Hi. Our site maintenance crews still hire a lift every time someone needs to look at a gutter, a roof edge or a crane rail. I'd like us to build our own camera drone, a multirotor with guards round the propellers, for our crews across the group. Call it ten a year. They'll get knocked about, so our workshop must be able to build and mend them itself.

It carries a compact camera of 150 g, 18 to 36 mm deep, with the usual 1/4-20 socket mid-depth in its base. Rotor shake mustn't spoil the picture, and the guards must stay out of a view 90° wide. It should hover for 0.13 h on a charge and hold its place by itself outdoors. We already charge 14.8 V flight packs with XT90 plugs, so stay with those. With the camera it must weigh under 2.5 kg, and it has to fit a van case that is 850 x 800 x 220 mm inside. Dry days only. Brushing a flat wall must not bring a blade into contact. If one motor or its electronics quits over a roof, it must still come down under control. Crews land badly: allow for 3 g on a single foot while it drifts sideways. Anything standing up on top will get a 10 N knock on its way out of the case. The battery must unplug with the drone on its feet and hands outside the guards.

Aim for 1,200 euros each in materials and bought parts, with no tooling bill. We have the normal workshop: lathes, mills, welding, a press brake, saws, printers, a router and a sheet laser. Outside firms do castings, mouldings, composites, circuit boards and surface treatment.

# The design

**Six drives in an 850 mm case**

The motor failure decides the layout. A four-rotor machine is cheapest, but it loses control when one rotor stops. A three-rotor machine with a tilting tail has the same fault. Six rotors in a flat ring survive it, but with 310 mm guards touching one another they span 2 x 310 + 310 = 930 mm, and the case is 850. So I stack six rotors as three counter-rotating pairs, 250 mm from the centre and 120° apart. Over the outermost feet and the tail guard that is 755 x 691 mm.

I estimate 1,900 g without the camera and 2,050 g with it, or 20.1 N. A 254 x 114 mm propeller should give about 8.9 N alone at 8,300 rpm. Stacking costs about 18%, which leaves 14.6 N a pair and 44 N in all, 2.2 times the weight. If one motor stops, its partner has to lift a third of the weight, 6.7 N, and has 8.9 N. That takes about 0.16 x 6.7/8.9 = 0.12 N m, above the motor's continuous 0.10 N m, so the pilot lands at once.

Each propeller sits directly on a 2212 outrunner of 780 rpm/V, with two 3 x 8 x 4 mm bearings and no gears. Hover needs about 0.08 N m. Full thrust needs 0.16 N m, about 13.5 A, and 8,300/780 + 13.5 x 0.19 = 13.2 V. A 14.8 V pack gives about 13.7 V under load, so it just holds that while well charged. The speed controllers are rated at 30 A, and each drive has its own 25 A fuse, so a shorted one drops out alone.

In hover each motor takes 0.08 x 607 = 49 W at the shaft and about 8 W in copper. Six take 342 W, or 23 A, and I allow 25 A with the controllers and electronics. Then 25 A x 0.13 h = 3.25 Ah, 81% of a 4 Ah pack.

**A cage from flat sheet**

At ten a year moulded guards would need a tool, which the cost aim rules out. Laser-cut sheet needs none. The mass limit picks the sheet: the nine rings alone hold 9 x π(155² - 140²) x 3 = 375 cm³. That is about 255 g in birch plywood and 1,010 g in aluminium, which would take the aircraft to 2.8 kg. Thinner aluminium would stay bent after a bump.

Separate rings bolted to a body would nest better on the sheet, but they put a joint where each bump lands. I cut each deck in one piece, three rings and the body together. Three 3 mm decks stand at a pitch of 43 mm on thirty uprights, halved into them and glued. Slots are 0.25 mm wider than the sheet, for glue. The blade tips run about 5 mm inside the outer decks, so a flat wall meets plywood first. The rings clear the tips by 13 mm. The legs swell inward near the bottom deck, and there the gap is 10 mm, the smallest.

Sixteen of the uprights run down to feet. At 3 g one foot takes 60 N upward and, with friction of 0.6, 36 N sideways. At the bottom deck 9.5 x 3 mm of leg is left beside the notch. Bending is 36 x 43.5 + 60 x 9.25 = 2,120 N mm on 45 mm³. With the direct load that makes 49 MPa. The face grain must run along the leg, and even so handbooks give birch plywood only about 45 MPa in tension and less in compression, so the leg must be wider there. A push of 36 N square across a leg would give 110 MPa at the notch and break it, so each of the sixteen has a gusset under the deck. That leaves 36 x 32/26.5 = 43 MPa in the leg under the gusset.

**Hubs in the airstream**

A flat plate arm would block the air between the two propellers. I use four spokes on edge at each hub, 3 mm thick, 13 mm deep at the hub and 34 mm near the rim, where bending is greatest. They fork over a 70 mm disc and bolt to the posts. The disc takes spokes from four sides, so in plywood half of them would pull across the face grain. Routed phenolic laminate avoids that and needs no tool. An aluminium plate carries each motor, and four M3 bolts clamp two plates through the disc. Lobes in the disc's bore let cooling air past the plates to the motors.

**Camera ahead, battery behind**

The camera sits on a tongue of the middle deck, between the front cages. Even with the shallowest body the guards stay about 70° off the lens axis. Fitting the camera moves the balance by 150 x 213/2,050 = 16 mm, so the 400 g battery lies across the bottom deck, 72 mm behind the centre.

The camera bracket is printed in PETG, because its shelf, wall and screw slot would otherwise be several pieces. It rides on four hollow silicone dampers of 1 N/mm. With 0.19 kg on them they swing at √(4,000/0.19)/2π = 23 Hz, against about 97 Hz from the rotors in hover. A cord loops through the shelf and the deck with 6 mm of slack, which leaves the dampers free. A captive 1/4-20 screw slides from 9 to 19 mm off the wall to suit the camera's depth.

Holding position needs a satellite receiver and a compass. Flat on the lid they would sit close to the supply leads, so I put them on a short aluminium mast, their case starting 41 mm above the lid. The clamp screws bear on a flat of the rod, which keeps the compass's heading.

**Leads, building and mending**

Motor leads run along the inward spoke of each cage, tied beside it, to the controllers: two pairs on the middle deck and the tail pair under it. The battery's XT90 socket sits in a panel in the left flank, outside all three cages. Two 10 AWG leads run from it under the middle deck to the distribution board. The flight controller, receiver and power unit stand under the lid.

The decks are stacked in slotted combs and the cage posts pushed in from inside the rings. The side legs and nose posts go in from outside. Gussets and panel follow, and the glue sets before the combs come off. Each hub goes in with its spokes dry. The bolts at the posts set it true, and only then does thin glue run into the laps. Electronics, camera bracket with its cord, lid and battery tray follow, and the propellers go on last, after the motor directions are checked.

Seven screws and the satellite receiver's plug free the lid. A motor comes out with its plate after four bolts, three plugs and the cable tie round them. A broken leg is a cut-and-glue repair, the price of a glued frame.

**Check against the brief**

- Case: met, 755 x 691 x 187 mm in 850 x 800 x 220 mm.
- Mass under 2.5 kg: 2,050 g with camera by estimate; to be weighed. The pieces as drawn add up to more, so it may reach 2,040 + 150 for the camera + about 100 for the leads = 2,290 g. That is still under the limit, but it would raise the 49 MPa in a landing leg to 55 MPa and the hover's share of the pack from 81% to about 85%.
- Camera of 150 g, 18 to 36 mm deep, on a 1/4-20 screw: met. The lips of the front dampers begin 37 mm from the wall, 1 mm clear of a 36 mm body. With those dampers 2 mm further back, such a body would overlap the lips by 1 mm.
- Guards out of a 90° view: met, clear to about 70° each side.
- Rotor shake: to be tested with the camera running.
- Hover of 0.13 h: to be tested. It uses 81% of the pack, so there is little in hand.
- 14.8 V and XT90: met.
- Holding position: to be tested, with the compass calibrated under load.
- Wall contact: a flat wall meets the guards first; how far they give in a bump is to be tested. The cages are open above and below and between the decks, so they don't keep out hands or thin bars. A label on the lid tells crews to keep people clear of the running propellers and to unplug the battery before anyone reaches in.
- One motor out: enough thrust by estimate; control is to be tested.
- Landing on one foot: not shown, and to be tested. With the gussets, 36 N square across a leg gives 43 MPa. The two side legs stand inside the outer feet, but a stone can load one of them alone, so they have the same foot and gusset and join the drop test. All sixteen legs reach 49 MPa at the notch, above the handbook strength, and the thin bars beside the window above it bend as well. Before release the notch needs more wood and the stress in the bars has to be worked out, and both need a drop test.
- A 10 N knock on the mast: the rod sees 10 x 27/6.3 = 43 MPa, or about 52 MPa at its flat, against about 500 MPa at yield for 7075-T6. On an upper spinner nut, 8 mm above the lid, it puts 10 x 31.5/2.65 = 119 MPa on the motor shaft, about half the yield of mild steel. The foam pad under the receiver is to be tested. So is the camera's back plate, which stands 23 mm higher than the lid on soft dampers that the same knock could pull out. The hold of their lips has to be measured against that pull. The cord ties the bracket, and the camera screwed to it, to the middle deck, so that neither drops on anyone if a damper lets go in flight.
- Unplugging: met, on its feet and outside the cages, with the plug's grip over 25 mm from the nearest ring.
- Dry days: met, with no rain to keep out; the electronics aren't sealed, and varnish for the plywood isn't in the model yet.
- Own workshop: it can make and mend every piece we make but the distribution board and the anodising, which go outside.
- Cost: not costed; the parts list has to be priced against 1,200 euros. Flat sheet, stock drives and the absence of any mould serve it.

design.py (build123d, millimetres) builds the pieces and their assembly, and ends with product, the parts list, where each made piece names the folder of its shop programs. Its other words: bodies: what moves as one, the first standing still; joins: how the copies of a body hold; joints: a tree, each at 0 in the pose drawn; holds_by: the pair that keeps a setting, or hand, or load; stops: copies that meet at the end of a range; cables: drawn only; order: each copy with the way it comes from, and how far; show: about six seconds of the product at work; yearly: how many are made in a year; spec: the ratings, loads, sizes and flows of such a product; drives: what moves each axis; tools: tool points with their payload; balances: it walks, flies, swims or balances. Part 1 of 3:

FILE: design.py
"""Coaxial Y6 multirotor: three plywood decks, each cut in one piece with its three guard rings.

The nose points to +y. The origin lies on the floor under the centre of thrust.
"""

import math
from functools import cache

from build123d import *


# Airframe
PLY = 3  # birch plywood; set to the measured sheet before cutting
SLOT = PLY + 0.25  # play for glue
LEAD_IN = 0.6  # at the mouth of each notch, fork and plug
ARM = 250
STATIONS = {"front left": (150, 315), "front right": (30, 225), "tail": (270, 90)}  # bearing, heading of the inward spoke
RING_OUT, RING_IN = 155, 140
FOOT, TIER = 42, 43
BOTTOM, MIDDLE, TOP = FOOT, FOOT + TIER, FOOT + 2 * TIER  # undersides of the decks
MID = MIDDLE + PLY / 2
FLOOR = MIDDLE + PLY  # the face that the electronics stand on
LID = TOP + PLY
NOSE, NOSE_TANGENT = 156, 150  # the front edge, and where the nose leaves a front ring
KINK_ANGLE, TAIL_JOIN = 247, 47  # where the flank leaves a front ring, and where it meets the tail ring
FLANK = [(102, -57, 25), (97, -104, 40)]
BAY_X, BAY_REAR, BAY_FRONT = 85, -96, -47  # the middle deck's opening over the battery
BELLY = [(90, BAY_FRONT, 8), (128, 12), (100, 60), (70, 138)]  # the bottom deck's opening
HATCH = [(74, -80, 12), (86, -38, 15), (102, -24, 8), (102, 0, 12), (58, 72, 40), (42, 140, 10)]  # the top deck's opening
TONGUE = [(40, NOSE, 2), (40, 215, 20), (27, 252, 8)]  # the middle deck's nose

# Lid
LID_CLEAR = 147  # from the rotor axes
LID_EDGE = [(62, -117), (90, -102, 12), (99, -60), (129, -12, 14), (122, 14), (90, 60), (70, 112), (55, 142), (45, 157, 5), (0, 161, 150)]
LID_SCREWS = [(0, 151), *((way * x, y) for x, y in ((67, 89), (104, 12), (85, -90)) for way in (-1, 1))]
T_NUT_HOLE, T_NUT_FLANGE, T_NUT_T = 4.2, 9, 0.8
LABEL, LABEL_AT = (90, 50, 0.2), (0, 30)

# Posts and legs
POST_W, BAR, SILL, TIP, BODY_TIP = 13, 3, 3.5, 3, 5  # BAR and SILL frame a window; the tips stand above the top deck
LAP = POST_W / 2
ANKLE = -TIER - PLY / 2  # the underside of the bottom deck, from the middle plane
FOOT_R, FOOT_X, FOOT_HOLE = 10, 11, 7
LEG_SWELL, LEG_SILL = 3, 7  # a leg is wider at the bottom deck, and its lower window ends higher
GUSSET_W, GUSSET_H, GUSSET_TOE, GUSSET_HEEL = 24, 10, 8, 1.5
GUSSET_X, GUSSET_LAP = 11, 5  # a gusset straddles its leg at the notched edge, which faces inward on the side legs, and stops in a rebate
BODY_LEG_HEADING = 70
SIDE_LEG, SIDE_LEG_HEADING, NOSE_POST_X = (103, -61), 150, 48
POST_LUG, POST_LUG_H = 12, 17  # how far a spoke post reaches into the cage, and over what half height

LAMINATE = 3  # set to the measured sheet before cutting
LAMINATE_SLOT = LAMINATE + 0.1  # play for glue
RELIEF_R = 1.3  # corner reliefs for the router
SPOKE_SIDE = (PLY + LAMINATE) / 2  # a spoke lies beside its post
SPOKE_ROOT, SPOKE_LAP, SPOKE_END = 18, 26.5, 138
SPOKE_H0, SPOKE_H1, CHORD = 6.5, 17, 3.5
SPOKE_WINDOWS = [(38, 75), (80, 116)]
EYE_R, EYE_W, EYE_H = 124, 8, 19
SPOKE_BOLT_R, SPOKE_BOLT_Z = 133, 11.5
DISC_R, DISC_HOLE, DISC_HOLE_R = 35, 7, 28
DISC_BORE = 27  # room for the heads of the motor screws
INLET_W, INLET_R = 9, 18  # four lobes of the bore reach past the motor plates and let cooling air in
PLATE_TURN = 8  # puts the arms of the motor plates midway between the spokes
PLATE_T, PLATE_R, PLATE_ARM, PLATE_BORE, PLATE_BOLT_R = 1.9, 14, 9, 8, 20.5
M3, M3_CLEAR, M3_WIDE, WASHER_T = 3, 3.4, 3.6, 0.5
INTERFERENCE = 0.04

# Motor: a 2212 outrunner
MOTOR_R, RING_Z0, RING_Z1, BELL_TOP, PROP_SEAT = 14, 8, 21, 27, 29
MOTOR_HOLES, MOTOR_CLOCK, LEAD_Z = (16, 19), 20, 3  # M3 in pairs at 16 and 19 mm; the leads leave beside the inward spoke
BASE_T, TUBE_R, SHAFT_D, VENT_D, VENT_R = 5, 5, 3, 4.5, 9.5
BEARING_D, BEARING_W, BEARING_Z = 8, 4, (1.5, 16.5)  # 693ZZ
CLIP_D, CLIP_T, CLIP_GROOVE = 6, 0.6, 2.3  # DIN 6799
STATOR_R, STATOR_Z, STATOR_H, STATOR_SLOTS, TOOTH_W = 11, 8.5, 12, 12, 1.6
MAGNETS, MAGNET_W, AIR_GAP, FLUX_R = 14, 4, 0.3, 13.1
STEM_D, STEM_FLATS, STEM_THREAD, STEM_TOP = 6, 5, 5, 45  # M5, left-hand

# Propeller, 254 x 114 mm
PROP_R, PROP_PITCH, HUB_D, HUB_H, ROOT_ANGLE = 127, 114, 14, 8, 22
BLADE = [(5, 9, 4), (14, 13, 3.4), (28, 21, 2.8), (45, 27, 2.4), (65, 28, 2.1), (85, 25, 1.8), (105, 20, 1.4), (119, 14, 1.1), (PROP_R, 6, 0.7)]  # radius, chord, thickness
BLADE_ANGLES = [(15, 45), (155, 75), (105, 15)]  # upper and lower, by station
SPINNER_AF, SPINNER_H, SPINNER_BORE, PROP_WASHER_T = 10, 14, 7.5, 1
INSERT_D, INSERT_Z, INSERT_H = 6.2, 5, 1.5  # the nylon ring that locks a spinner nut

# Mast
MAST = (-86, -10)
MAST_D, MAST_FOOT_D, MAST_FOOT_H, MAST_ROD = 4, 9, 23, 33
MAST_BORE, MAST_SEAT, EDGE_BREAK = 4.1, 7, 0.4
MAST_SCREW_Z, MAST_SCREW_D, MAST_SCREW_L = (13, 19), 2.5, 4
ROD_FLAT, ROD_FLAT_L = 1.5, 15  # the clamp screws bear on a flat, which keeps the compass's heading
CAP_D, CAP_T, CAP_BOSS_D, CAP_H, CAP_BORE, CAP_FILLET, TAPE = 22, 2, 8, 10, 7, 1, 1
PUCK_D, PUCK_CROWN, PUCK_H, PUCK_LEAD = 54, 30, 12, 17
POINTER_W, POINTER_TIP, POINTER_Z, POINTER_H = 12, 33, 3.5, 4.5  # the puck's pointer faces the nose
MAST_PLATE_D, MAST_PLATE_T, MAST_NOTCH = 28, 4.76, 5  # 3/16 inch plate under the lid
PUCK_LEAD_D, MAST_TIE_Z = 3, 6.5  # six cores
MAST_LEAD_X = (MAST_FOOT_D + PUCK_LEAD_D) / 2  # the lead lies against the foot

# Camera bracket
DAMPERS = [(way * x, y) for x, y in ((30, 180), (19, 243)) for way in (-1, 1)]  # about the centre of mass of camera and bracket
DAMPER_D, DAMPER_H, DAMPER_WALL = 14, 15, 1  # hollow silicone balls
DAMPER_NECK, DAMPER_LIP, DAMPER_LIP_H = 7, 10, 2
BRACKET_Y, BRACKET_X, BRACKET_REAR, BRACKET_FRONT, BRACKET_T = 201, 40, -30, 20, 3  # from the face that the camera leans on
SHELF_NOSE_X, SHELF_NOSE = 26, 49  # the shelf runs on under the camera to its front dampers
WALL_X, WALL_H, BUTTRESS_DEPTH, BUTTRESS_LOW = -12, 34, 14, 18
FRAME_X, FRAME_W, FRAME_H, FRAME_WINDOW, FRAME_WINDOW_Z = 31, 23, 51, (9, 27), 32
FRAME_T, FRAME_SCREW_X, FRAME_SCREW_Z = 4.76, 6, 5  # 3/16 inch plate
SHOE_T, SHOE_H, FRAME_GAP = 7, 22, 0.5
CAMERA_Y, CAMERA_SLOT, CAMERA_SLOT_W = 12, (9, 19), 6.8  # for cameras 18 to 36 deep
TRIPOD_D, TRIPOD_REACH, TRIPOD_HEAD = 6.35, 4.5, (14, 6)  # 1/4-20 tripod screw to ISO 1222
KEEPER_D, KEEPER_GROOVE, KEEPER_T = 11, 5, 0.7  # DIN 6799, keeps the screw in its slot
KEEPER_RECESS, FINGER_WINDOW = (26, 12, 1), (26, 32)  # in the shelf, and in the deck beneath it
CORD_Y, CORD_SPAN, CORD_SLACK = 177.5, 10, 6  # a loop through shelf and deck, which holds them together if a damper lets go

# Battery: four cells of 4000 mAh, with bare leads at their left end
BATTERY = (145, 44, 29)
MAIN_LEAD_Y, BALANCE_LEAD_Y = -4, -12  # where the leads leave the pack
BALANCE_PLUG, BALANCE_PITCH, BALANCE_AT, BALANCE_HEADING = (7.5, 15, 4), 2.5, (-49, 10), 35  # JST XH, five ways
GRIP_PAD, PAD_SINK = (130, 36, 1.5), 1
TRAY_FLOOR, TRAY_WALL, TRAY_RAMP, TRAY_RAIL, TRAY_END = 2, 2.5, 8, 6, 18
BUFFER_W, BUFFER_H, BUFFER_DEPTH = 30, 31, 8  # the tray's rear wall, which straddles the tail cage's inward post
SWING = 14  # the pack leaves at this angle, behind the left side leg
STRAP_X, STRAP_W, STRAP_T = 28, 20, 1.5
PACK_LIFT = TRAY_FLOOR - PAD_SINK + GRIP_PAD[2]
BATTERY_REAR = RING_IN + POST_W - ARM + TRAY_WALL
BATTERY_Y, BATTERY_Z = BATTERY_REAR + BATTERY[1] / 2, BOTTOM + PLY + PACK_LIFT

# Panel in the left flank, with the battery's socket below and the status lamp above
PANEL_AT, PANEL_HEADING, PANEL_W, PANEL_TOP = (-106, -24), 55, 26, 117
PANEL_HEAD, PANEL_LUG_R = (32, 4), 19  # its stop under the bottom deck, and the lug of that deck round it
SOCKET_Z, LAMP_Z = (BOTTOM + PLY + MIDDLE) / 2, 102

# Electronics
ESC, ESC_SIDE, ESC_X, SLEEVE_T = (45, 24, 8), 13, 62.5, 0.4
PHASE_PITCH, POWER_PITCH = 5, 12  # between the leads of a speed controller
CASE_WALL, PCB_T, FLIGHT_BOARD_Z = 1.2, 1.2, 4
CONTROLLER, CONTROLLER_Y, HEADER, FOAM_PAD, FOAM_PAD_Y = (33, 46, 14), -10, (27, 35), (32, 16, 3), 13
SIGNAL_PLUG, SIGNAL_DEPTH = (2.6, 8, 14), 6  # three pins at 2.54 mm
PORTS = {"left rear": (-11, -12), "left front": (-11, 0), "tail left": (-11, 12), "right rear": (11, -12), "right front": (11, 0), "tail right": (11, 12),
         "lamp": (-3.5, 0), "power unit": (-3.5, 12), "receiver": (3.5, 0)}
PUCK_PLUG, PUCK_PORT = (4.2, 8.8, 10), (-3.5, -12)  # six pins at 1.25 mm
POWER_UNIT, POWER_UNIT_AT = (27, 40, 10), (-66, 56)
RECEIVER, RECEIVER_AT = (26, 40, 12), (62, 56)
LAMP = (25, 25, 7)
AERIAL_D, AERIAL_TIE, AERIAL_TIE_SPAN = 1.2, (49, 123), 9
CABLE_WAY, CABLE_WAY_Y, MAIN_WAY = (36, 36), 34, (30, 20)
MAIN_TIE, MAIN_TIE_HEADING = (-42, 58), 52  # holds the main leads to the middle deck
BOARD, BOARD_CORNER, BOARD_Y, BOARD_HOLES, SPACER_H = (78, 60, 1.6), 3, 87, 45, 5
XT30_ROW, XT30_STEP, FUSE_ROW, MAIN_Y, XH_AT = -14.5, 12, 1, 17.5, (-33, 24)  # places on the board
XT30, XT30_PITCH, XT30_PIN, XT30_H, XT30_GRIP, XT30_DEPTH = (10.2, 5.2), 5, 2.7, 9, 6, 5  # XT30
MAIN_PITCH, MAIN_HOLE = 11, 3.6  # the main leads are soldered through the board
XT90, XT90_PITCH, XT90_H, XT90_BACK, XT90_GRIP, XT90_DEPTH = (21, 10), 11, 9, 10, 18, 9  # XT90
XT90_FLANGE, XT90_HOLES = (38, 14, 4), 30  # its panel flange, tapped M3
XH, XH_PITCH, XH_PIN, XH_H, XH_GRIP, XH_DEPTH = (7.4, 5.8), 2.5, 1, 7, 3, 5  # JST XH
FUSE_HOLDER, FUSE_PINS, FUSE_PIN = (6.7, 16, 7.5), (3.4, 9.92), 1.78  # Keystone 3568
FUSE, FUSE_BLADE, FUSE_PITCH = (3.8, 10.9, 8.8), (0.8, 2.8, 7.4), 8.1  # mini blade fuse to ISO 8820-3

# Leads
MOTOR_LEAD_D, PHASE_D, BUNDLE_Z = 2.4, 2.8, 6  # 18 and 16 AWG; a motor's leads run BUNDLE_Z to its side of the middle plane
BULLET_D, BULLET_FROM, BULLET_L = 5, 44, 20
TIE_W, TIE_T, SPOKE_TIES = 3, 1, (82, 102)
POWER_D, MAIN_D, SIGNAL_D = 2.8, 5.5, 1.4  # 16 AWG, 10 AWG, and a flat three-wire lead
POWER_LEVEL, SIGNAL_LEVEL, AVIONICS_LEVEL = 121, 119, 124  # heights at which the leads cross the body

BOARD_Z = FLOOR + SPACER_H
BOARD_TOP = BOARD_Z + BOARD[2]
CONTROLLER_Z = FLOOR + FOAM_PAD[2]
MOTOR_Z = LAMINATE / 2 + PLATE_T
MAST_Z = LID  # the foot passes through the lid and stands on its plate
CAP_Z = MAST_Z + MAST_SEAT + MAST_ROD - CAP_BORE
PUCK_Z = CAP_Z + CAP_H + TAPE
BRACKET_Z = FLOOR + DAMPER_H
KEEPER_Z = BRACKET_T - KEEPER_RECESS[2]
CLIP_Z = BEARING_Z[0] - 0.05 - CLIP_T
XT30_X = [(k - 2.5) * XT30_STEP for k in range(6)]
ON_BASE = (Align.CENTER, Align.CENTER, Align.MIN)
FROM_LEFT = (Align.MIN, Align.CENTER)


def polar(radius, angle, centre=(0, 0)):
    return centre[0] + radius * math.cos(math.radians(angle)), centre[1] + radius * math.sin(math.radians(angle))


CENTRES = [polar(ARM, bearing) for bearing, _ in STATIONS.values()]
MOTOR_SCREWS = [polar(MOTOR_HOLES[k % 2] / 2, 45 + 90 * k) for k in range(4)]
MOTOR_VENTS = [polar(VENT_R, 90 * k) for k in (1, 2, 3)]
KINK = polar(RING_OUT, KINK_ANGLE, CENTRES[1])

# Plan places. A cage's x runs along its inward spoke; a post's x runs from its closed edge toward its notches.
CAGES = [Pos(*centre) * Rot(0, 0, heading) for centre, (_, heading) in zip(CENTRES, STATIONS.values())]
SPOKE_LINES = [cage * Rot(0, 0, 90 * k) for cage in CAGES for k in range(4)]
SPOKE_POSTS = [line * Pos(RING_IN, 0) for line in SPOKE_LINES]
LEGS = [line * Rot(0, 0, 45) * Pos(RING_IN, 0) for line in SPOKE_LINES]
LEGS += [Pos(way * KINK[0], KINK[1]) * Rot(0, 0, -90 + way * (90 - BODY_LEG_HEADING)) * Pos(RING_IN - RING_OUT, 0) for way in (-1, 1)]
SIDE_LEGS = [Pos(way * SIDE_LEG[0], SIDE_LEG[1]) * Rot(0, 0, 90 + way * (SIDE_LEG_HEADING - 90)) for way in (-1, 1)]
BODY_POSTS = [Pos(way * NOSE_POST_X, NOSE) * Rot(0, 0, -90) for way in (-1, 1)]
UPRIGHTS = LEGS + SPOKE_POSTS + SIDE_LEGS + BODY_POSTS
PANEL = Pos(*PANEL_AT) * Rot(0, 0, PANEL_HEADING)  # x runs inward from its outer face
MAIN_CLAMP = Pos(*MAIN_TIE) * Rot(0, 0, MAIN_TIE_HEADING)  # x runs along the leads
ESC_PAIRS = [Pos(-ESC_X, 0), Pos(ESC_X, 0) * Rot(0, 0, 180), Pos(0, CONTROLLER_Y) * Rot(0, 0, 90)]  # x runs from the motor end to the supply end


# ---------------------------------------------------------------- sketches

def outline(points):
    """A closed outline through (x, y) or (x, y, corner radius)."""
    area = sum(a[0] * b[1] - b[0] * a[1] for a, b in zip(points, [*points[1:], points[0]]))
    with BuildSketch() as sketch:
        Polygon(*[p[:2] for p in (points if area > 0 else points[::-1])], align=None)
        for x, y, radius in (p for p in points if len(p) > 2):
            fillet(sketch.vertices().sort_by_distance((x, y, 0))[0], radius)
    return sketch.sketch


def both_sides(points):
    """The right half of an outline, completed by its mirror image in the y axis."""
    return [*points, *((-p[0], *p[1:]) for p in reversed(points) if p[0])]


def both_halves(points):
    """The upper half of an outline, completed by its mirror image in the x axis."""
    return [*points, *((p[0], -p[1], *p[2:]) for p in reversed(points) if p[1])]


def notch(width, depth):
    """A notch from its floor at the origin along +x, with a lead-in at its mouth."""
    half = width / 2
    return outline(both_halves([(0, half), (depth - LEAD_IN, half), (depth + LEAD_IN, half + 2 * LEAD_IN), (depth + LAP + 2, half + 2 * LEAD_IN)]))


def deck_plan(tongue=False):
    """Three rings and the body between them, with a halving notch for each post."""
    leave = polar(RING_OUT - 0.05, NOSE_TANGENT, CENTRES[1])
    nose_x = leave[0] - (leave[1] - NOSE) * math.tan(math.radians(180 - NOSE_TANGENT))
    edge = [(0, -ARM), polar(RING_OUT, TAIL_JOIN, CENTRES[2]), *FLANK[::-1], KINK, CENTRES[1], leave, (nose_x, NOSE)]
    if tongue:
        edge += TONGUE
    body, halving = outline(both_sides(edge)), notch(SLOT, LAP)
    with BuildSketch() as plan:
        add(body)
        with Locations(*CENTRES):
            Circle(RING_OUT)
            Circle(RING_IN, mode=Mode.SUBTRACT)
        with Locations(*[post * Pos(LAP, 0) * Rot(0, 0, 180) for post in UPRIGHTS]):
            add(halving, mode=Mode.SUBTRACT)
    return plan.sketch


def post_notches():
    """The three halving notches of a post, about the middle deck."""
    halving = notch(SLOT, LAP)
    with BuildSketch() as notches:
        with Locations(*[(LAP, k * TIER) for k in (-1, 0, 1)]):
            add(halving)
    return notches.sketch


def post_windows(sill=SILL):
    """The two windows of a post; sill is what stands between the lower one and the bottom deck."""
    with BuildSketch() as windows:
        for low, high in ((ANKLE + PLY + sill, -PLY / 2 - SILL), (PLY / 2 + SILL, TIER - PLY / 2 - SILL)):
            with Locations((POST_W / 2, (low + high) / 2)):
                RectangleRounded(POST_W - 2 * BAR, high - low, 2)
    return windows.sketch


def leg_plan(tip, foot_x, ankle_w):
    """A post that runs on below the bottom deck, ankle_w wide from its closed edge, to a round foot."""
    head, sole = TIER + PLY / 2 + tip, FOOT_R - MID
    post = outline([(0, head, 1), (0, -PLY / 2), (-LEG_SWELL, ANKLE + PLY + LEG_SILL), (-LEG_SWELL, ANKLE), (POST_W, ANKLE), (POST_W, head, 1)])
    shank = outline([(-LEG_SWELL, ANKLE), (foot_x - FOOT_R + 0.5, sole), (foot_x + FOOT_R - 2.5, sole), (ankle_w, ANKLE)])
    notches, windows = post_notches(), post_windows(LEG_SILL)
    with BuildSketch() as plan:
        add([post, shank])
        with Locations((foot_x, sole)):
            Circle(FOOT_R)
            Circle(FOOT_HOLE / 2, mode=Mode.SUBTRACT)
        add([notches, windows], mode=Mode.SUBTRACT)
    return plan.sketch


def panel_slot():
    with BuildSketch() as slot:
        with Locations(PANEL * Pos(PLY / 2, 0)):
            Rectangle(SLOT, PANEL_W + SLOT - PLY)
    return slot.sketch


def relieved_notch(depth):
    """A notch in laminate, with a relief at each corner of its floor."""
    plain = notch(LAMINATE_SLOT, depth)
    with BuildSketch() as slot:
        add(plain)
        with Locations((RELIEF_R, -LAMINATE_SLOT / 2), (RELIEF_R, LAMINATE_SLOT / 2)):
            Circle(RELIEF_R)
    return slot.sketch


def section(points):
    """Half of a turned piece's section, as (radius, height), standing in the XZ plane."""
    return Plane.XZ * outline(points)


def keyed(length, width, corner):
    """A plug's outline, with the two corners of one end cut off as its key."""
    return outline(both_halves([(-length / 2, width / 2), (length / 2 - corner, width / 2), (length / 2, width / 2 - corner)]))


# ---------------------------------------------------------------- plywood

def make_bottom_deck():
    plan, belly, slot = deck_plan(), outline(both_sides(BELLY)), panel_slot()
    with BuildSketch() as opening:
        add(belly)
        with Locations(*CENTRES[:2]):
            Circle(RING_OUT, mode=Mode.SUBTRACT)
        with Locations(PANEL * Pos(PLY / 2, 0)):
            Circle(PANEL_LUG_R, mode=Mode.SUBTRACT)
        fillet(opening.vertices().filter_by(lambda v: v.Y > BAY_FRONT + 20), 4)
    with BuildPart() as deck:
        with BuildSketch():
            add(plan)
            add([opening.sketch, slot], mode=Mode.SUBTRACT)
            with Locations(*[(way * STRAP_X, BATTERY_REAR - 1.5) for way in (-1, 1)]):
                RectangleRounded(STRAP_W + 3, 3, 1, mode=Mode.SUBTRACT)  # strap slots
        extrude(amount=PLY)
    return deck.part


def make_middle_deck():
    plan, slot = deck_plan(tongue=True), panel_slot()
    bay = outline(both_sides([(BAY_X, BAY_REAR, 5), (BAY_X, BAY_FRONT, 5)]))
    with BuildPart() as deck:
        with BuildSketch():
            add(plan)
            add([bay, slot], mode=Mode.SUBTRACT)
            with Locations((0, CABLE_WAY_Y)):
                RectangleRounded(*CABLE_WAY, 5, mode=Mode.SUBTRACT)
            with Locations((0, BOARD_Y + MAIN_Y)):
                RectangleRounded(*MAIN_WAY, 3, mode=Mode.SUBTRACT)  # passes the main leads and their socket
            with Locations(MAIN_CLAMP), GridLocations(0, 2 * MAIN_D + 3, 1, 2):
                RectangleRounded(TIE_W + 2, 3, 0.5, mode=Mode.SUBTRACT)
            with Locations((0, BOARD_Y)), GridLocations(BOARD_HOLES, BOARD_HOLES, 2, 2):
                Circle(M3_CLEAR / 2, mode=Mode.SUBTRACT)  # board pattern, 45 mm square
            with Locations(*DAMPERS):
                Circle(DAMPER_NECK / 2, mode=Mode.SUBTRACT)
            with Locations((0, BRACKET_Y + sum(CAMERA_SLOT) / 2)):
                RectangleRounded(*FINGER_WINDOW, 8, mode=Mode.SUBTRACT)  # a finger or a driver reaches the camera's screw
            with Locations((0, CORD_Y)), GridLocations(CORD_SPAN + 3, 0, 2, 1):
                RectangleRounded(3, TIE_W + 2, 0.5, mode=Mode.SUBTRACT)  # for the camera's cord
            with Locations(AERIAL_TIE), GridLocations(AERIAL_TIE_SPAN + 3, 0, 2, 1):
                RectangleRounded(3, TIE_W + 2, 0.5, mode=Mode.SUBTRACT)
            with Locations(*[pair * Pos(0, way * (ESC_SIDE + ESC[1] / 2 + 1.5)) for pair in ESC_PAIRS for way in (-1, 1)]):
                RectangleRounded(TIE_W + 2, 3, 0.5, mode=Mode.SUBTRACT)  # tie slots
        extrude(amount=PLY)
    return deck.part


def make_top_deck():
    plan, hatch = deck_plan(), outline(both_sides(HATCH))
    with BuildPart() as deck:
        with BuildSketch():
            add(plan)
            add(hatch, mode=Mode.SUBTRACT)
            with Locations(*LID_SCREWS):
                Circle(T_NUT_HOLE / 2, mode=Mode.SUBTRACT)
        extrude(amount=PLY)
    return deck.part


def make_lid():
    shield = outline(both_sides(LID_EDGE))
    with BuildPart() as lid:
        with BuildSketch():
            add(shield)
            with Locations(*CENTRES):
                Circle(LID_CLEAR, mode=Mode.SUBTRACT)
            with Locations(*[post * Pos(POST_W + 0.3, 0) for post in UPRIGHTS]):
                Rectangle(POST_W + 6, PLY + 0.5, align=(Align.MAX, Align.CENTER), mode=Mode.SUBTRACT)  # the tips of the posts locate it
            with Locations(*LID_SCREWS):
                Circle(M3_WIDE / 2, mode=Mode.SUBTRACT)
            with Locations(MAST):
                Circle(MAST_FOOT_D / 2 + 0.15, mode=Mode.SUBTRACT)
                RectangleRounded(MAST_FOOT_D / 2 + PUCK_PLUG[1] + 1, MAST_NOTCH, 1, align=FROM_LEFT, mode=Mode.SUBTRACT)  # the puck's plug passes through it
        extrude(amount=PLY)
    return lid.part


def gusseted_leg(tip):
    plan, rebate = leg_plan(tip, FOOT_X, RING_OUT - RING_IN), GUSSET_LAP + SLOT - PLY
    with BuildPart() as leg:
        with BuildSketch():
            add(plan)
            with Locations((GUSSET_X, ANKLE)):
                Rectangle(FOOT_R, rebate, align=(Align.MIN, Align.MAX), mode=Mode.SUBTRACT)  # for the gusset
        extrude(amount=PLY)
    return leg.part


def make_leg():
    return gusseted_leg(TIP)


def make_side_leg():
    return gusseted_leg(BODY_TIP)


def make_gusset():
    heel, toe = (GUSSET_W / 2, -GUSSET_HEEL), (GUSSET_TOE / 2, -GUSSET_H)
    with BuildPart() as gusset:
        with BuildSketch():
            with BuildLine():
                Polyline((0, 0), (heel[0], 0), heel)
                RadiusArc(heel, toe, -GUSSET_W)
                Polyline(toe, (SLOT / 2, -GUSSET_H), (SLOT / 2, -GUSSET_LAP), (0, -GUSSET_LAP))
                mirror(about=Plane.YZ)
            make_face()
        extrude(amount=PLY)
    return gusset.part


def make_spoke_post():
    head, sill = TIER + PLY / 2 + TIP, PLY / 2 + SILL
    bolt_x = SPOKE_BOLT_R - RING_IN
    plan = outline(both_halves([(-POST_LUG, POST_LUG_H - 2, 3), (-8, POST_LUG_H + 2, 4), (0, TIER - PLY / 2), (0, head, 1), (POST_W, head, 1)]))
    window = outline([(-2.5, sill, 2), (POST_W - BAR, sill, 2), (POST_W - BAR, TIER - sill, 2), (2, TIER - sill, 2), (-2.5, 25, 10)])
    notches = post_notches()
    with BuildPart() as post:
        with BuildSketch():
            add(plan)
            add([notches, window, window.mirror(Plane.XZ)], mode=Mode.SUBTRACT)
            with Locations((bolt_x, -SPOKE_BOLT_Z), (bolt_x, SPOKE_BOLT_Z)):
                Circle(M3_CLEAR / 2, mode=Mode.SUBTRACT)
        extrude(amount=PLY)
    return post.part


def make_body_post():
    low, high = -TIER - PLY / 2 - TIP, TIER + PLY / 2 + BODY_TIP
    plan = outline([(0, low, 1), (POST_W, low, 1), (POST_W, high, 1), (0, high, 1)])
    notches, windows = post_notches(), post_windows()
    with BuildPart() as post:
        with BuildSketch():
            add(plan)
            add([notches, windows], mode=Mode.SUBTRACT)
        extrude(amount=PLY)
    return post.part


def make_flank_panel():
    """Goes up through the bottom and middle decks until its head stops it. Its y is the height above the floor."""
    half, (head_w, head_h), c = PANEL_W / 2, PANEL_HEAD, 2 * LEAD_IN
    plan = outline(both_sides([(head_w / 2, BOTTOM - head_h, 1), (head_w / 2, BOTTOM), (half, BOTTOM), (half, PANEL_TOP - c), (half - c, PANEL_TOP)]))
    with BuildPart() as panel:
        with BuildSketch():
            add(plan)
            with Locations((0, SOCKET_Z)):
                Rectangle(XT90[1] + 0.4, XT90[0] + 0.4, mode=Mode.SUBTRACT)  # XT90 for a panel, with screws 30 apart
                with GridLocations(0, XT90_HOLES, 1, 2):
                    Circle(M3_CLEAR / 2, mode=Mode.SUBTRACT)
        extrude(amount=PLY)
    return panel.part


# ---------------------------------------------------------------- spokes and hubs

def spoke_depth(radius):
    """Half the depth of a spoke at that distance from the rotor axis."""
    return SPOKE_H0 + (SPOKE_H1 - SPOKE_H0) * (radius - SPOKE_ROOT) / (SPOKE_END - SPOKE_ROOT)


def make_spoke():
    truss = outline(both_halves([(SPOKE_ROOT, SPOKE_H0, 2), (SPOKE_END, SPOKE_H1, 4), (SPOKE_END, SPOKE_BOLT_Z - 4, 2), (SPOKE_BOLT_R, SPOKE_BOLT_Z - 7.5, 3)]))
    windows = [outline(both_halves([(r, spoke_depth(r) - CHORD, 2.5) for r in span])) for span in SPOKE_WINDOWS]
    fork = relieved_notch(SPOKE_LAP - SPOKE_ROOT)
    with BuildPart() as spoke:
        with BuildSketch():
            add(truss)
            add(windows, mode=Mode.SUBTRACT)
            with Locations((EYE_R, 0)):
                SlotOverall(EYE_H, EYE_W, rotation=90, mode=Mode.SUBTRACT)
            with Locations(Pos(SPOKE_LAP, 0) * Rot(0, 0, 180)):
                add(fork, mode=Mode.SUBTRACT)
            with Locations((SPOKE_BOLT_R, -SPOKE_BOLT_Z), (SPOKE_BOLT_R, SPOKE_BOLT_Z)):
                Circle(M3_CLEAR / 2, mode=Mode.SUBTRACT)
        extrude(amount=LAMINATE)
    return spoke.part


def make_hub_disc():
    slot = relieved_notch(DISC_R - SPOKE_LAP)
    with BuildPart() as disc:
        with BuildSketch():
            Circle(DISC_R)
            Circle(DISC_BORE / 2, mode=Mode.SUBTRACT)
            for angle in (0, 90):
                SlotOverall(2 * INLET_R, INLET_W, rotation=PLATE_TURN + angle, mode=Mode.SUBTRACT)
            with PolarLocations(DISC_HOLE_R, 4, start_angle=45):
                Circle(DISC_HOLE / 2, mode=Mode.SUBTRACT)
            with PolarLocations(PLATE_BOLT_R, 4, start_angle=45 + PLATE_TURN):
                Circle(M3_CLEAR / 2, mode=Mode.SUBTRACT)
            with PolarLocations(0, 4), Locations((SPOKE_LAP, SPOKE_SIDE)):
                add(slot, mode=Mode.SUBTRACT)
        extrude(amount=LAMINATE)
    return disc.part


def make_motor_plate():
    with BuildPart() as plate:
        with BuildSketch() as plan:
            Circle(PLATE_R)
            for angle in (45, 135):
                SlotCenterToCenter(2 * PLATE_BOLT_R, PLATE_ARM, rotation=angle)
            fillet(plan.vertices().filter_by(lambda v: abs(math.hypot(v.X, v.Y) - PLATE_R) < 0.01 and abs(v.Y) > 1), 2)
            Circle(PLATE_BORE / 2, mode=Mode.SUBTRACT)
            with PolarLocations(PLATE_BOLT_R, 4, start_angle=45):
                Circle(M3_CLEAR / 2, mode=Mode.SUBTRACT)
            with Locations(Rot(0, 0, MOTOR_CLOCK)), Locations(*MOTOR_SCREWS):
                Circle(M3_CLEAR / 2, mode=Mode.SUBTRACT)  # motor pattern, M3 in pairs at 16 and 19 mm
            with Locations(Rot(0, 0, MOTOR_CLOCK)), Locations(*MOTOR_VENTS):
                Circle(VENT_D / 2, mode=Mode.SUBTRACT)  # cooling air, in line with the vents of the motor's base
        extrude(amount=PLATE_T)
    return plate.part


# ---------------------------------------------------------------- motor and propeller

def make_motor_base():
    seat, (low, high) = BEARING_D / 2, BEARING_Z
    profile = section([(seat, 0), (MOTOR_R - 1.5, 0), (MOTOR_R, 2), (MOTOR_R, RING_Z0 - 0.5), (MOTOR_R - 1.5, RING_Z0 - 0.5), (MOTOR_R - 2, BASE_T), (TUBE_R + 0.5, BASE_T),
                       (TUBE_R + 0.5, STATOR_Z), (TUBE_R, STATOR_Z), (TUBE_R, high + BEARING_W), (seat, high + BEARING_W), (seat, high), (seat - 0.6, high), (seat - 0.6, low + BEARING_W), (seat, low + BEARING_W)])
    with BuildPart() as base:
        revolve(profile, Axis.Z)
        with BuildSketch():
            with Locations(*MOTOR_SCREWS):
                Circle(M3 / 2)
            with Locations(*MOTOR_VENTS):
                Circle(VENT_D / 2)
        extrude(amount=BASE_T, mode=Mode.SUBTRACT)
        with Locations((MOTOR_R, 0, 1.2)):
            Box(7, 8.4, BASE_T, align=ON_BASE, mode=Mode.SUBTRACT)  # way out for the leads
    return base.part


def make_motor_stator():
    with BuildPart() as stator:
        with BuildSketch():
            Circle(STATOR_R)
            Circle(STATOR_R - 0.8, mode=Mode.SUBTRACT)
            with PolarLocations(STATOR_R, STATOR_SLOTS, start_angle=180 / STATOR_SLOTS):
                Rectangle(3, 1.4, mode=Mode.SUBTRACT)
            with PolarLocations(TUBE_R + 1, STATOR_SLOTS):
                Rectangle(STATOR_R - TUBE_R - 1.4, TOOTH_W, align=FROM_LEFT)
            Circle(TUBE_R + 1.5)
            Circle(TUBE_R, mode=Mode.SUBTRACT)
        extrude(amount=STATOR_H)
    return stator.part


def make_motor_winding():
    inner, outer, head = TUBE_R + 1.6, STATOR_R - 1.2, 1.8
    coil = outline(both_halves([(inner, 1.6), (outer, 2.4)]))
    with BuildPart() as winding:
        with BuildSketch(Plane.XY.offset(-head)):
            with PolarLocations(0, STATOR_SLOTS):
                add(coil)
        extrude(amount=STATOR_H + 2 * head)
        with BuildSketch():
            with PolarLocations(TUBE_R, STATOR_SLOTS):
                Rectangle(STATOR_R - TUBE_R, TOOTH_W, align=FROM_LEFT)
        extrude(amount=STATOR_H, mode=Mode.SUBTRACT)
        with BuildSketch(Plane.XY.offset(-head)):  # the links from coil to coil
            Circle(inner + 0.8)
            Circle(TUBE_R + 0.8, mode=Mode.SUBTRACT)
        extrude(amount=1)
    return winding.part


def make_motor_bearing():
    bore, outside = SHAFT_D / 2, BEARING_D / 2
    face = [(bore, 0), (bore + 0.7, 0), (bore + 0.7, 0.2), (outside - 0.7, 0.2), (outside - 0.7, 0), (outside, 0)]
    profile = section([*face, *((r, BEARING_W - z) for r, z in reversed(face))])
    with BuildPart() as bearing:
        revolve(profile, Axis.Z)
    return bearing.part


def make_motor_rotor():
    """The steel flux ring with its magnets."""
    with BuildPart() as rotor:
        with BuildSketch(Plane.XY.offset(STATOR_Z)):
            with PolarLocations(STATOR_R + AIR_GAP, MAGNETS):
                Rectangle(FLUX_R + 0.2 - STATOR_R - AIR_GAP, MAGNET_W, align=FROM_LEFT)
        extrude(amount=STATOR_H)
        with BuildSketch(Plane.XY.offset(RING_Z0)):
            Circle(MOTOR_R)
            Circle(FLUX_R, mode=Mode.SUBTRACT)
        extrude(amount=RING_Z1 - RING_Z0)
    return rotor.part


def make_motor_bell():
    heel, shoulder = STATOR_Z + STATOR_H + 0.05, PROP_SEAT + HUB_H - 1
    profile = section([(SHAFT_D / 2, heel), (2.2, heel), (2.2, heel + 0.5), (4.5, heel + 2), (4.5, BELL_TOP - 2), (7, BELL_TOP - 2), (12.2, RING_Z1 + 2), (12.2, heel), (FLUX_R, heel), (FLUX_R, RING_Z1),
                       (MOTOR_R, RING_Z1), (MOTOR_R, RING_Z1 + 3), (7.5, BELL_TOP), (6, BELL_TOP), (6, PROP_SEAT), (STEM_D / 2, PROP_SEAT), (STEM_D / 2, shoulder), (STEM_THREAD / 2, shoulder),
                       (STEM_THREAD / 2, STEM_TOP - 0.5), (STEM_THREAD / 2 - 0.5, STEM_TOP), (0, STEM_TOP), (0, BELL_TOP + 1), (SHAFT_D / 2, BELL_TOP + 1)])
    with BuildPart() as bell:
        revolve(profile, Axis.Z)
        with BuildSketch(Plane.XY.offset(RING_Z1)):
            with PolarLocations(VENT_R, 5):
                Circle(VENT_D / 2)
        extrude(amount=BELL_TOP - RING_Z1, mode=Mode.SUBTRACT)
        with Locations(*[(0, way * (STEM_FLATS / 2 + 1), PROP_SEAT) for way in (-1, 1)]):
            Box(STEM_D, 2, HUB_H, align=ON_BASE, mode=Mode.SUBTRACT)  # the flats that drive the propeller
    return bell.part


def make_motor_shaft():
    r, groove = SHAFT_D / 2 - 0.01, CLIP_GROOVE / 2
    profile = section([(0, 0), (r - 0.2, 0), (r, 0.2), (r, CLIP_Z), (groove, CLIP_Z), (groove, CLIP_Z + CLIP_T + 0.05), (r, CLIP_Z + CLIP_T + 0.05),
                       (r, STATOR_Z + STATOR_H + 0.05), (SHAFT_D / 2, STATOR_Z + STATOR_H + 0.05), (SHAFT_D / 2, BELL_TOP + 1), (0, BELL_TOP + 1)])
    with BuildPart() as shaft:
        revolve(profile, Axis.Z)
    return shaft.part


def e_clip(groove, outside, thick):
    with BuildPart() as clip:
        with BuildSketch():
            Circle(outside / 2)
            Circle(groove / 2, mode=Mode.SUBTRACT)
            Rectangle(outside, 0.82 * groove, align=FROM_LEFT, mode=Mode.SUBTRACT)
        extrude(amount=thick)
    return clip.part


def make_motor_clip():
    return e_clip(CLIP_GROOVE, CLIP_D, CLIP_T)


def blade_section(radius, chord, thick, hand):
    """A cambered section at its pitch angle; the leading edge lies toward hand * y."""
    pitch = min(math.degrees(math.atan(PROP_PITCH / (2 * math.pi * radius))), ROOT_ANGLE)
    stations = (0, 0.04, 0.15, 0.35, 0.6, 0.85, 1)
    swell = (0, 0.55, 0.9, 1, 0.8, 0.42, 0.16)
    camber = 0.035 * chord * min(radius / 45, 1)

    def point(s, rise):
        along, up = (0.45 - s) * chord, 4 * camber * s * (1 - s) - camber / 2 + rise * thick / 2
        y, z = polar(up, pitch + 90, polar(along, pitch))
        return radius, hand * y, HUB_H / 2 + z

    skin = [point(s, t) for s, t in zip(stations[::-1], swell[::-1])] + [point(s, -t) for s, t in zip(stations[1:], swell[1:])]
    return Face(Wire([Edge.make_spline([Vector(p) for p in skin], parameters=list(range(len(skin)))), Edge.make_line(skin[-1], skin[0])]))


def propeller(hand):
    sections = [blade_section(*row, hand) for row in BLADE]
    with BuildPart() as blade:
        loft(sections)
    with BuildPart() as prop:
        Cylinder(HUB_D / 2, HUB_H, align=ON_BASE)
        with PolarLocations(0, 2):
            add(blade.part)
        with BuildSketch():
            Circle(STEM_D / 2 + 0.03)
            Rectangle(2 * STEM_D, STEM_FLATS + 0.06, mode=Mode.INTERSECT)
        extrude(amount=HUB_H, mode=Mode.SUBTRACT)
    return prop.part


def make_upper_propeller():
    return propeller(-1)


def make_lower_propeller():
    return propeller(1)


def make_spinner():
    bore, groove = STEM_THREAD / 2, INSERT_D / 2
    profile = section([(bore, 0), (5.8, 0), (5.8, 2.5), (4.7, 3.5), (3.4, 8, 10), (0.5, SPINNER_H), (0, SPINNER_H), (0, SPINNER_BORE), (bore, SPINNER_BORE),
                       (bore, INSERT_Z + INSERT_H), (groove, INSERT_Z + INSERT_H), (groove, INSERT_Z), (bore, INSERT_Z)])
    with BuildPart() as spinner:
        revolve(profile, Axis.Z)
        with BuildSketch():
            RegularPolygon(SPINNER_AF / 2, 6, major_radius=False)
        extrude(amount=SPINNER_H, mode=Mode.INTERSECT)
    return spinner.part


# ---------------------------------------------------------------- mast

def make_mast_plate():
    """Spreads a knock on the mast over the lid. The puck's lead passes through its notch."""
    with BuildPart() as plate:
        with BuildSketch() as plan:
            Circle(MAST_PLATE_D / 2)
            with Locations((MAST_FOOT_D / 2 - EDGE_BREAK, 0)):
                SlotOverall(MAST_PLATE_D, MAST_NOTCH, align=FROM_LEFT, mode=Mode.SUBTRACT)
            fillet(plan.vertices().group_by(Axis.X)[-1], 1.5)
            Circle(M3_CLEAR / 2, mode=Mode.SUBTRACT)
        extrude(amount=MAST_PLATE_T)
    return plate.part


def make_mast_foot():
    r, bore, c = MAST_FOOT_D / 2, MAST_BORE / 2, EDGE_BREAK
    profile = section([(M3 / 2, 0), (r - c, 0), (r, c), (r, MAST_FOOT_H - c), (r - c, MAST_FOOT_H), (bore + c, MAST_FOOT_H), (bore, MAST_FOOT_H - c), (bore, MAST_SEAT), (M3 / 2, MAST_SEAT)])
    with BuildPart() as foot:
        revolve(profile, Axis.Z)
        with BuildSketch(Plane.YZ):
            with Locations(*[(0, z) for z in MAST_SCREW_Z]):
                Circle(MAST_SCREW_D / 2)
        extrude(amount=-r, mode=Mode.SUBTRACT)
    return foot.part


def make_mast_rod():
    with BuildPart() as rod:
        Cylinder(MAST_D / 2, MAST_ROD, align=ON_BASE)
        chamfer(rod.edges().filter_by(GeomType.CIRCLE), EDGE_BREAK)
        with Locations((-ROD_FLAT, 0)):
            Box(MAST_D, MAST_D, ROD_FLAT_L, align=(Align.MAX, Align.CENTER, Align.MIN), mode=Mode.SUBTRACT)
    return rod.part


def make_mast_cap():
    boss, bore, c = CAP_BOSS_D / 2, MAST_BORE / 2, EDGE_BREAK
    profile = section([(bore + c, 0), (boss - c, 0), (boss, c), (boss, CAP_H - CAP_T, CAP_FILLET), (CAP_D / 2 - c, CAP_H - CAP_T), (CAP_D / 2, CAP_H - CAP_T + c), (CAP_D / 2, CAP_H),
                       (0, CAP_H), (0, CAP_BORE), (bore, CAP_BORE), (bore, c)])
    with BuildPart() as cap:
        revolve(profile, Axis.Z)
    return cap.part


def make_puck_pad():
    with BuildPart() as pad:
        Cylinder(CAP_D / 2, TAPE, align=ON_BASE)
    return pad.part


def make_puck():
    r, crown, wall = PUCK_D / 2, PUCK_CROWN / 2, CASE_WALL
    room = section([(0, wall), (r - 5, wall), (r - 2, 5), (crown + 3, PUCK_H - 2.5), (crown - 1, PUCK_H - wall), (0, PUCK_H - wall)])
    pointer = outline(both_sides([(POINTER_W / 2, r - 2), (0, POINTER_TIP, 2)]))
    with BuildPart() as puck:
        with BuildSketch(Plane.XZ):
            with BuildLine():
                Polyline((crown, PUCK_H - 0.5), (crown - 0.5, PUCK_H), (0, PUCK_H), (0, 0), (r - 5, 0))
                RadiusArc((r - 5, 0), (r, 5), -5)
                Line((r, 5), (r, 6))
                RadiusArc((r, 6), (crown, PUCK_H - 0.5), -18)
            make_face()
            add(Plane.XZ.to_local_coords(room), mode=Mode.SUBTRACT)
        revolve(axis=Axis.Z)
        extrude(Plane.XY.offset(POINTER_Z) * pointer, amount=POINTER_H)
        with Locations((PUCK_LEAD, 0)):
            Cylinder(PUCK_LEAD_D / 2 + 0.2, wall, align=ON_BASE, mode=Mode.SUBTRACT)  # for the lead
    return puck.part


def make_puck_board():
    with BuildPart() as board:
        Cylinder(PUCK_D / 2 - 5, PCB_T, align=ON_BASE)
        with Locations((0, 0, PCB_T)):
            Box(16, 12, 2.4, align=ON_BASE)  # receiver
        with Locations((0, 0, PCB_T + 2.4)):
            Box(25, 25, 4, align=ON_BASE)  # patch aerial
        with Locations((0, 17, PCB_T)):
            Box(3, 3, 1, align=ON_BASE)  # compass
    return board.part


# ---------------------------------------------------------------- camera bracket

def make_camera_bracket():
    """A shelf on four dampers. The camera is screwed down by its tripod socket; the wall and the frame keep it from turning."""
    shoe_left, shoe_right = FRAME_X - FRAME_W / 2, FRAME_X + FRAME_W / 2
    shelf = outline([(-BRACKET_X, BRACKET_REAR, 6), (BRACKET_X, BRACKET_REAR, 6), (shoe_right, -FRAME_T - SHOE_T - 3), (shoe_right, 0), (BRACKET_X, 14, 4),
                     (SHELF_NOSE_X, BRACKET_FRONT + 4, 4), (SHELF_NOSE_X, SHELF_NOSE, 7), (-SHELF_NOSE_X, SHELF_NOSE, 7), (-SHELF_NOSE_X, BRACKET_FRONT, 3), (-BRACKET_X, BRACKET_FRONT, 8)])
    wall = outline([(WALL_X, 0), (shoe_left - FRAME_GAP, 0), (shoe_left - FRAME_GAP, WALL_H + 1), (WALL_X + 5, WALL_H, 3), (WALL_X, WALL_H - 6)])
    buttress = outline([(WALL_X, 0), (shoe_left - FRAME_GAP, 0), (shoe_left - FRAME_GAP, BUTTRESS_LOW), (WALL_X + 3, WALL_H - 4), (WALL_X, WALL_H - 6)])
    with BuildPart() as bracket:
        extrude(shelf, amount=BRACKET_T)
        extrude(Plane.XZ * wall, amount=BRACKET_T)
        extrude(Plane.XZ * buttress, amount=BRACKET_T + BUTTRESS_DEPTH)
        with BuildSketch(Plane.XZ.offset(FRAME_T)):
            with Locations((shoe_left - 1, 0)):
                Rectangle(FRAME_W + 1, SHOE_H, align=(Align.MIN, Align.MIN))
        extrude(amount=SHOE_T)
        with BuildSketch(Plane.XZ):
            with Locations(*[(FRAME_X + way * FRAME_SCREW_X, BRACKET_T + FRAME_SCREW_Z) for way in (-1, 1)]):
                Circle(M3_WIDE / 2)
        extrude(amount=FRAME_T + SHOE_T, mode=Mode.SUBTRACT)
        with BuildSketch():
            with Locations(*[(x, y - BRACKET_Y) for x, y in DAMPERS]):
                Circle(DAMPER_NECK / 2)
            with Locations((0, CORD_Y - BRACKET_Y)), GridLocations(CORD_SPAN + 3, 0, 2, 1):
                RectangleRounded(3, TIE_W + 2, 0.5)
            with Locations((0, sum(CAMERA_SLOT) / 2)):
                SlotCenterToCenter(CAMERA_SLOT[1] - CAMERA_SLOT[0], CAMERA_SLOT_W, rotation=90)  # clears 1/4-20
        extrude(amount=BRACKET_T, mode=Mode.SUBTRACT)
        with BuildSketch(Plane.XY.offset(BRACKET_T)):
            with Locations((0, CAMERA_SLOT[0] + (KEEPER_RECESS[0] - KEEPER_RECESS[1]) / 2)):
                SlotOverall(*KEEPER_RECESS[:2], rotation=90)  # the screw's clip lies below the camera's seat
        extrude(amount=-KEEPER_RECESS[2], mode=Mode.SUBTRACT)
    return bracket.part


def make_camera_frame():
    plan = outline([(-FRAME_W / 2, 0, 1), (FRAME_W / 2, 0, 1), (FRAME_W / 2, FRAME_H, 3), (-FRAME_W / 2, FRAME_H - 3, 7)])
    with BuildPart() as frame:
        with BuildSketch():
            add(plan)
            with Locations((0, FRAME_WINDOW_Z)):
                RectangleRounded(*FRAME_WINDOW, 3, mode=Mode.SUBTRACT)
            with Locations((-FRAME_SCREW_X, FRAME_SCREW_Z), (FRAME_SCREW_X, FRAME_SCREW_Z)):
                Circle(M3 / 2, mode=Mode.SUBTRACT)
        extrude(amount=FRAME_T)
    return frame.part


def make_camera_screw():
    """A thumb screw with a coin slot; z = 0 bears under the shelf."""
    r, groove, head, head_h = TRIPOD_D / 2, KEEPER_GROOVE / 2, TRIPOD_HEAD[0] / 2, TRIPOD_HEAD[1]
    low, high, tip = KEEPER_Z, KEEPER_Z + KEEPER_T + 0.05, BRACKET_T + TRIPOD_REACH
    profile = section([(0, -head_h), (head - 0.5, -head_h), (head, 0.5 - head_h), (head, 0), (r, 0), (r, low), (groove, low), (groove, high), (r, high), (r, tip - 0.6), (r - 0.6, tip), (0, tip)])
    with BuildPart() as thumb:
        revolve(profile, Axis.Z)
        with Locations((0, 0, -head_h)):
            Box(2 * head, 2, 2.5, align=ON_BASE, mode=Mode.SUBTRACT)
    return thumb.part


def make_damper():
    """A hollow ball between two necks, each with a lip that is pulled through its plate; z = 0 stands on the deck."""
    ball, neck, lip, wall = DAMPER_D / 2, DAMPER_NECK / 2, DAMPER_LIP / 2, DAMPER_WALL
    top, bore = DAMPER_H + BRACKET_T, DAMPER_NECK / 2 - DAMPER_WALL
    with BuildPart() as damper:
        with BuildSketch(Plane.XZ):
            with BuildLine():
                Polyline((bore, wall), (bore, -PLY - DAMPER_LIP_H), (neck, -PLY - DAMPER_LIP_H), (lip, -PLY - 0.6), (lip, -PLY), (neck, -PLY), (neck, 0), (lip, 0))
                ThreePointArc((lip, 0), (ball, DAMPER_H / 2), (lip, DAMPER_H))
                Polyline((lip, DAMPER_H), (neck, DAMPER_H), (neck, top), (lip, top), (lip, top + 0.6), (neck, top + DAMPER_LIP_H), (bore, top + DAMPER_LIP_H),
                         (bore, DAMPER_H - wall), (lip - wall / 2, DAMPER_H - wall))
                ThreePointArc((lip - wall / 2, DAMPER_H - wall), (ball - wall, DAMPER_H / 2), (lip - wall / 2, wall))
                Line((lip - wall / 2, wall), (bore, wall))
            make_face()
        revolve(axis=Axis.Z)
    return damper.part


# ---------------------------------------------------------------- electrics

def case(size, radius):
    with BuildPart() as box:
        Box(*size, align=ON_BASE)
        fillet(box.edges().filter_by(Axis.Z), radius)
        chamfer(box.edges().group_by(Axis.Z)[-1], 0.6)
    return box.part


def pad(size):
    with BuildPart() as sheet:
        with BuildSketch():
            RectangleRounded(*size[:2], 2)
        extrude(amount=size[2])
    return sheet.part


def make_grip_pad():
    return pad(GRIP_PAD)


def make_warning_label():
    return pad(LABEL)


def make_foam_pad():
    return pad(FOAM_PAD)


def make_battery():
    with BuildPart() as pack:
        Box(*BATTERY, align=ON_BASE)
        fillet(pack.edges(), 3)
    return pack.part


def make_balance_plug():
    return case(BALANCE_PLUG, 0.8)

def make_battery_tray():
    """The pack slides up the ramp and onto the pad until it meets the end wall, and is swung back against the buffer and the rail."""
    start, end, rear, front = -BATTERY[0] / 2, BATTERY[0] / 2, -BATTERY[1] / 2, BAY_FRONT - BATTERY_Y
    back, half, gap, mouth = rear - TRAY_WALL, BUFFER_W / 2, SLOT / 2 + 0.1, rear - TRAY_WALL - BUFFER_DEPTH
    floor = outline([(start - TRAY_RAMP, 0), (end + TRAY_WALL, 0), (end + TRAY_WALL, TRAY_FLOOR), (start, TRAY_FLOOR), (start - TRAY_RAMP, 0.4)])
    buffer = outline(both_sides([(half, rear, 2), (half, back), (gap + 3, mouth), (gap + LEAD_IN, mouth), (gap, mouth + LEAD_IN), (gap, back)]))
    rib = outline([(end, 0), (end + TRAY_WALL + BUFFER_DEPTH, 0), (end + TRAY_WALL + BUFFER_DEPTH, TRAY_FLOOR), (end + TRAY_WALL, TRAY_END), (end, TRAY_END)])
    with BuildPart() as tray:
        extrude(Plane.XZ.offset(-front) * floor, amount=front - back)
        extrude(buffer, amount=BUFFER_H)
        with Locations((end, back)):
            Box(TRAY_WALL, front - back, TRAY_END, align=(Align.MIN, Align.MIN, Align.MIN))
            Box(end - STRAP_X - STRAP_W / 2 - 1.5, TRAY_WALL, TRAY_RAIL, align=(Align.MAX, Align.MIN, Align.MIN))
        for y in (back + TRAY_WALL, TRAY_WALL / 2, front):
            extrude(Plane.XZ.offset(-y) * rib, amount=TRAY_WALL)
        with BuildSketch(Plane.XY.offset(TRAY_FLOOR)):
            RectangleRounded(GRIP_PAD[0] + 0.6, GRIP_PAD[1] + 0.6, 2)
        extrude(amount=-PAD_SINK, mode=Mode.SUBTRACT)
        with Locations((-STRAP_X, back), (STRAP_X, back)):
            Box(STRAP_W + 3, 2 * TRAY_WALL, TRAY_FLOOR, align=ON_BASE, mode=Mode.SUBTRACT)  # the straps pass down through the deck
    return tray.part


def band(inside, thick, width, head=None):
    """A strap or tie along x, closed round an outline in (y, z); head: where its lock sits."""
    with BuildPart() as loop:
        with BuildSketch(Plane.YZ):
            add(inside)
            offset(amount=thick)
            if head:
                with Locations(head):
                    Rectangle(4, 3.5)
            add(inside, mode=Mode.SUBTRACT)
        extrude(amount=width / 2, both=True)
    return loop.part


def make_strap():
    y, front, top = BATTERY[1] / 2, BAY_FRONT - BATTERY_Y, PLY + PACK_LIFT + BATTERY[2]
    return band(outline([(-y, 0), (front, 0), (front, PLY + TRAY_FLOOR), (y + 0.3, top, 3), (-y, top, 3)]), STRAP_T, STRAP_W)


def make_speed_controller():
    """The board of a speed controller: six transistors under a heat plate, a processor beneath, a capacitor at the supply end."""
    length, width, height = ESC
    face = (height + PCB_T) / 2
    with BuildPart() as esc:
        with Locations((0, 0, height / 2)):
            Box(length, width - 2, PCB_T)
        with Locations((-5, 0, face)), GridLocations(12, 6.5, 2, 3):
            Box(6, 5, 1.8, align=ON_BASE)
        with Locations((-5, 0, face + 1.8)):
            Box(26, width - 5, height - SLEEVE_T - face - 1.8, align=ON_BASE)
        with Locations((-10, 0, face - PCB_T - 1.4), (2, 0, face - PCB_T - 1.4)):
            Box(7, 7, 1.4, align=ON_BASE)
        with Locations((length / 2 - 7, 0, height / 2)):
            Cylinder(height / 2 - SLEEVE_T - 0.1, 16, rotation=(90, 0, 0))
    return esc.part


def make_speed_controller_sleeve():
    length, width, height = ESC
    with BuildPart() as sleeve:
        with BuildSketch(Plane.YZ):
            with Locations((0, height / 2)):
                RectangleRounded(width, height, 2.5)
                RectangleRounded(width - 2 * SLEEVE_T, height - 2 * SLEEVE_T, 2.5 - SLEEVE_T, mode=Mode.SUBTRACT)
        extrude(amount=length / 2 - 1, both=True)
    return sleeve.part


def make_controller_tie():
    y = ESC_SIDE + ESC[1] / 2
    return band(outline([(-y, -PLY), (y, -PLY), (y, ESC[2], 2.5), (-y, ESC[2], 2.5)]), TIE_T, TIE_W, head=(y + 2.5, ESC[2] - 3.5))


def bundle(side, k, pitch):
    """Place (y, z) of lead k beside the inward spoke. The three lie in a triangle; side 1 is the upper motor's."""
    face = SPOKE_SIDE + side * LAMINATE / 2
    return face + side * pitch * (0.5 + k / 2), side * (BUNDLE_Z + (pitch * math.sin(math.radians(60)) if k == 1 else 0))


def spoke_tie(radius, pitch):
    """A tie round the inward spoke and the two bundles beside it."""
    depth, face, r = spoke_depth(radius + TIE_W / 2), LAMINATE / 2, pitch / 2
    rounds = [(y - SPOKE_SIDE, z) for y, z in (bundle(1, k, pitch) for k in (2, 1))]
    reach = [(rounds[0][0] + r, rounds[0][1] - r, r - 0.1), (rounds[0][0] + r, rounds[0][1] + 0.27 * r), (rounds[1][0] + 0.58 * r, rounds[1][1] + r, r - 0.1)]
    half = [*reach, (face, max(depth, rounds[1][1] + r)), (-face, depth)]
    loop = outline([(SPOKE_SIDE + way * p[0], way * p[1], *p[2:]) for way in (1, -1) for p in half])
    return band(loop, TIE_T, TIE_W, head=(SPOKE_SIDE, -half[-2][1] - 2))


def make_connector_tie():
    return spoke_tie(BULLET_FROM + BULLET_L / 2, BULLET_D)


def make_inner_spoke_tie():
    return spoke_tie(SPOKE_TIES[0], PHASE_D + 0.2)


def make_outer_spoke_tie():
    return spoke_tie(SPOKE_TIES[1], PHASE_D + 0.2)


def make_mast_tie():
    """Round the mast's foot and the puck's lead."""
    foot, lead = MAST_FOOT_D / 2, PUCK_LEAD_D / 2
    angle = math.degrees(math.acos((foot - lead) / MAST_LEAD_X))
    flanks = outline(both_halves([polar(foot, angle), polar(lead, angle, (MAST_LEAD_X, 0))]))
    with BuildSketch() as inside:
        add(flanks)
        Circle(foot)
        with Locations((MAST_LEAD_X, 0)):
            Circle(lead)
    return band(inside.sketch, TIE_T, TIE_W, head=(0, foot + 2))


def make_aerial_tie():
    y = AERIAL_TIE_SPAN / 2
    return band(outline([(-y, -PLY), (y, -PLY), (y, AERIAL_D, 0.6), (-y, AERIAL_D, 0.6)]), TIE_T, TIE_W, head=(0, -PLY - 2))


def make_main_tie():
    """Round the two main leads and through the middle deck; z = 0 is that deck's underside."""
    return band(outline([(-MAIN_D, PLY), (-MAIN_D, -MAIN_D, 2.7), (MAIN_D, -MAIN_D, 2.7), (MAIN_D, PLY)]), TIE_T, TIE_W, head=(0, -MAIN_D - 2))


def make_camera_cord():
    """A slack loop through the bracket's shelf and the middle deck; z = 0 is that deck's underside."""
    y, top = CORD_SPAN / 2, BRACKET_Z + BRACKET_T - MIDDLE
    return band(outline([(-y, -CORD_SLACK, 2), (y, -CORD_SLACK, 2), (y, top), (-y, top)]), TIE_T, TIE_W, head=(0, -CORD_SLACK - 2))


def make_bullet():
    with BuildPart() as bullet:
        Cylinder(BULLET_D / 2, BULLET_L, align=ON_BASE)
        chamfer(bullet.edges().filter_by(GeomType.CIRCLE), 0.8)
    return bullet.part


def signal_outline(size, over=0):
    return keyed(size[1] + over, size[0] + over, 0.7).rotate(Axis.Z, 90)


def make_flight_case():
    box, (width, length, height) = case(CONTROLLER, 3), CONTROLLER
    with BuildPart() as shell:
        add(box)
        with BuildSketch(Plane.XY.offset(CASE_WALL)):
            RectangleRounded(width - 2 * CASE_WALL, length - 2 * CASE_WALL, 1.8)
            with GridLocations(0, length - 6, 1, 2):
                Rectangle(width, 4, mode=Mode.SUBTRACT)  # ledges for the board
        extrude(amount=FLIGHT_BOARD_Z - CASE_WALL, mode=Mode.SUBTRACT)
        with BuildSketch(Plane.XY.offset(FLIGHT_BOARD_Z)):
            RectangleRounded(width - 2 * CASE_WALL, length - 2 * CASE_WALL, 1.8)
        extrude(amount=height - CASE_WALL - FLIGHT_BOARD_Z, mode=Mode.SUBTRACT)
        with BuildSketch(Plane.XY.offset(height)):
            Rectangle(HEADER[0] + 0.2, HEADER[1] + 0.2)
        extrude(amount=-CASE_WALL, mode=Mode.SUBTRACT)
    return shell.part
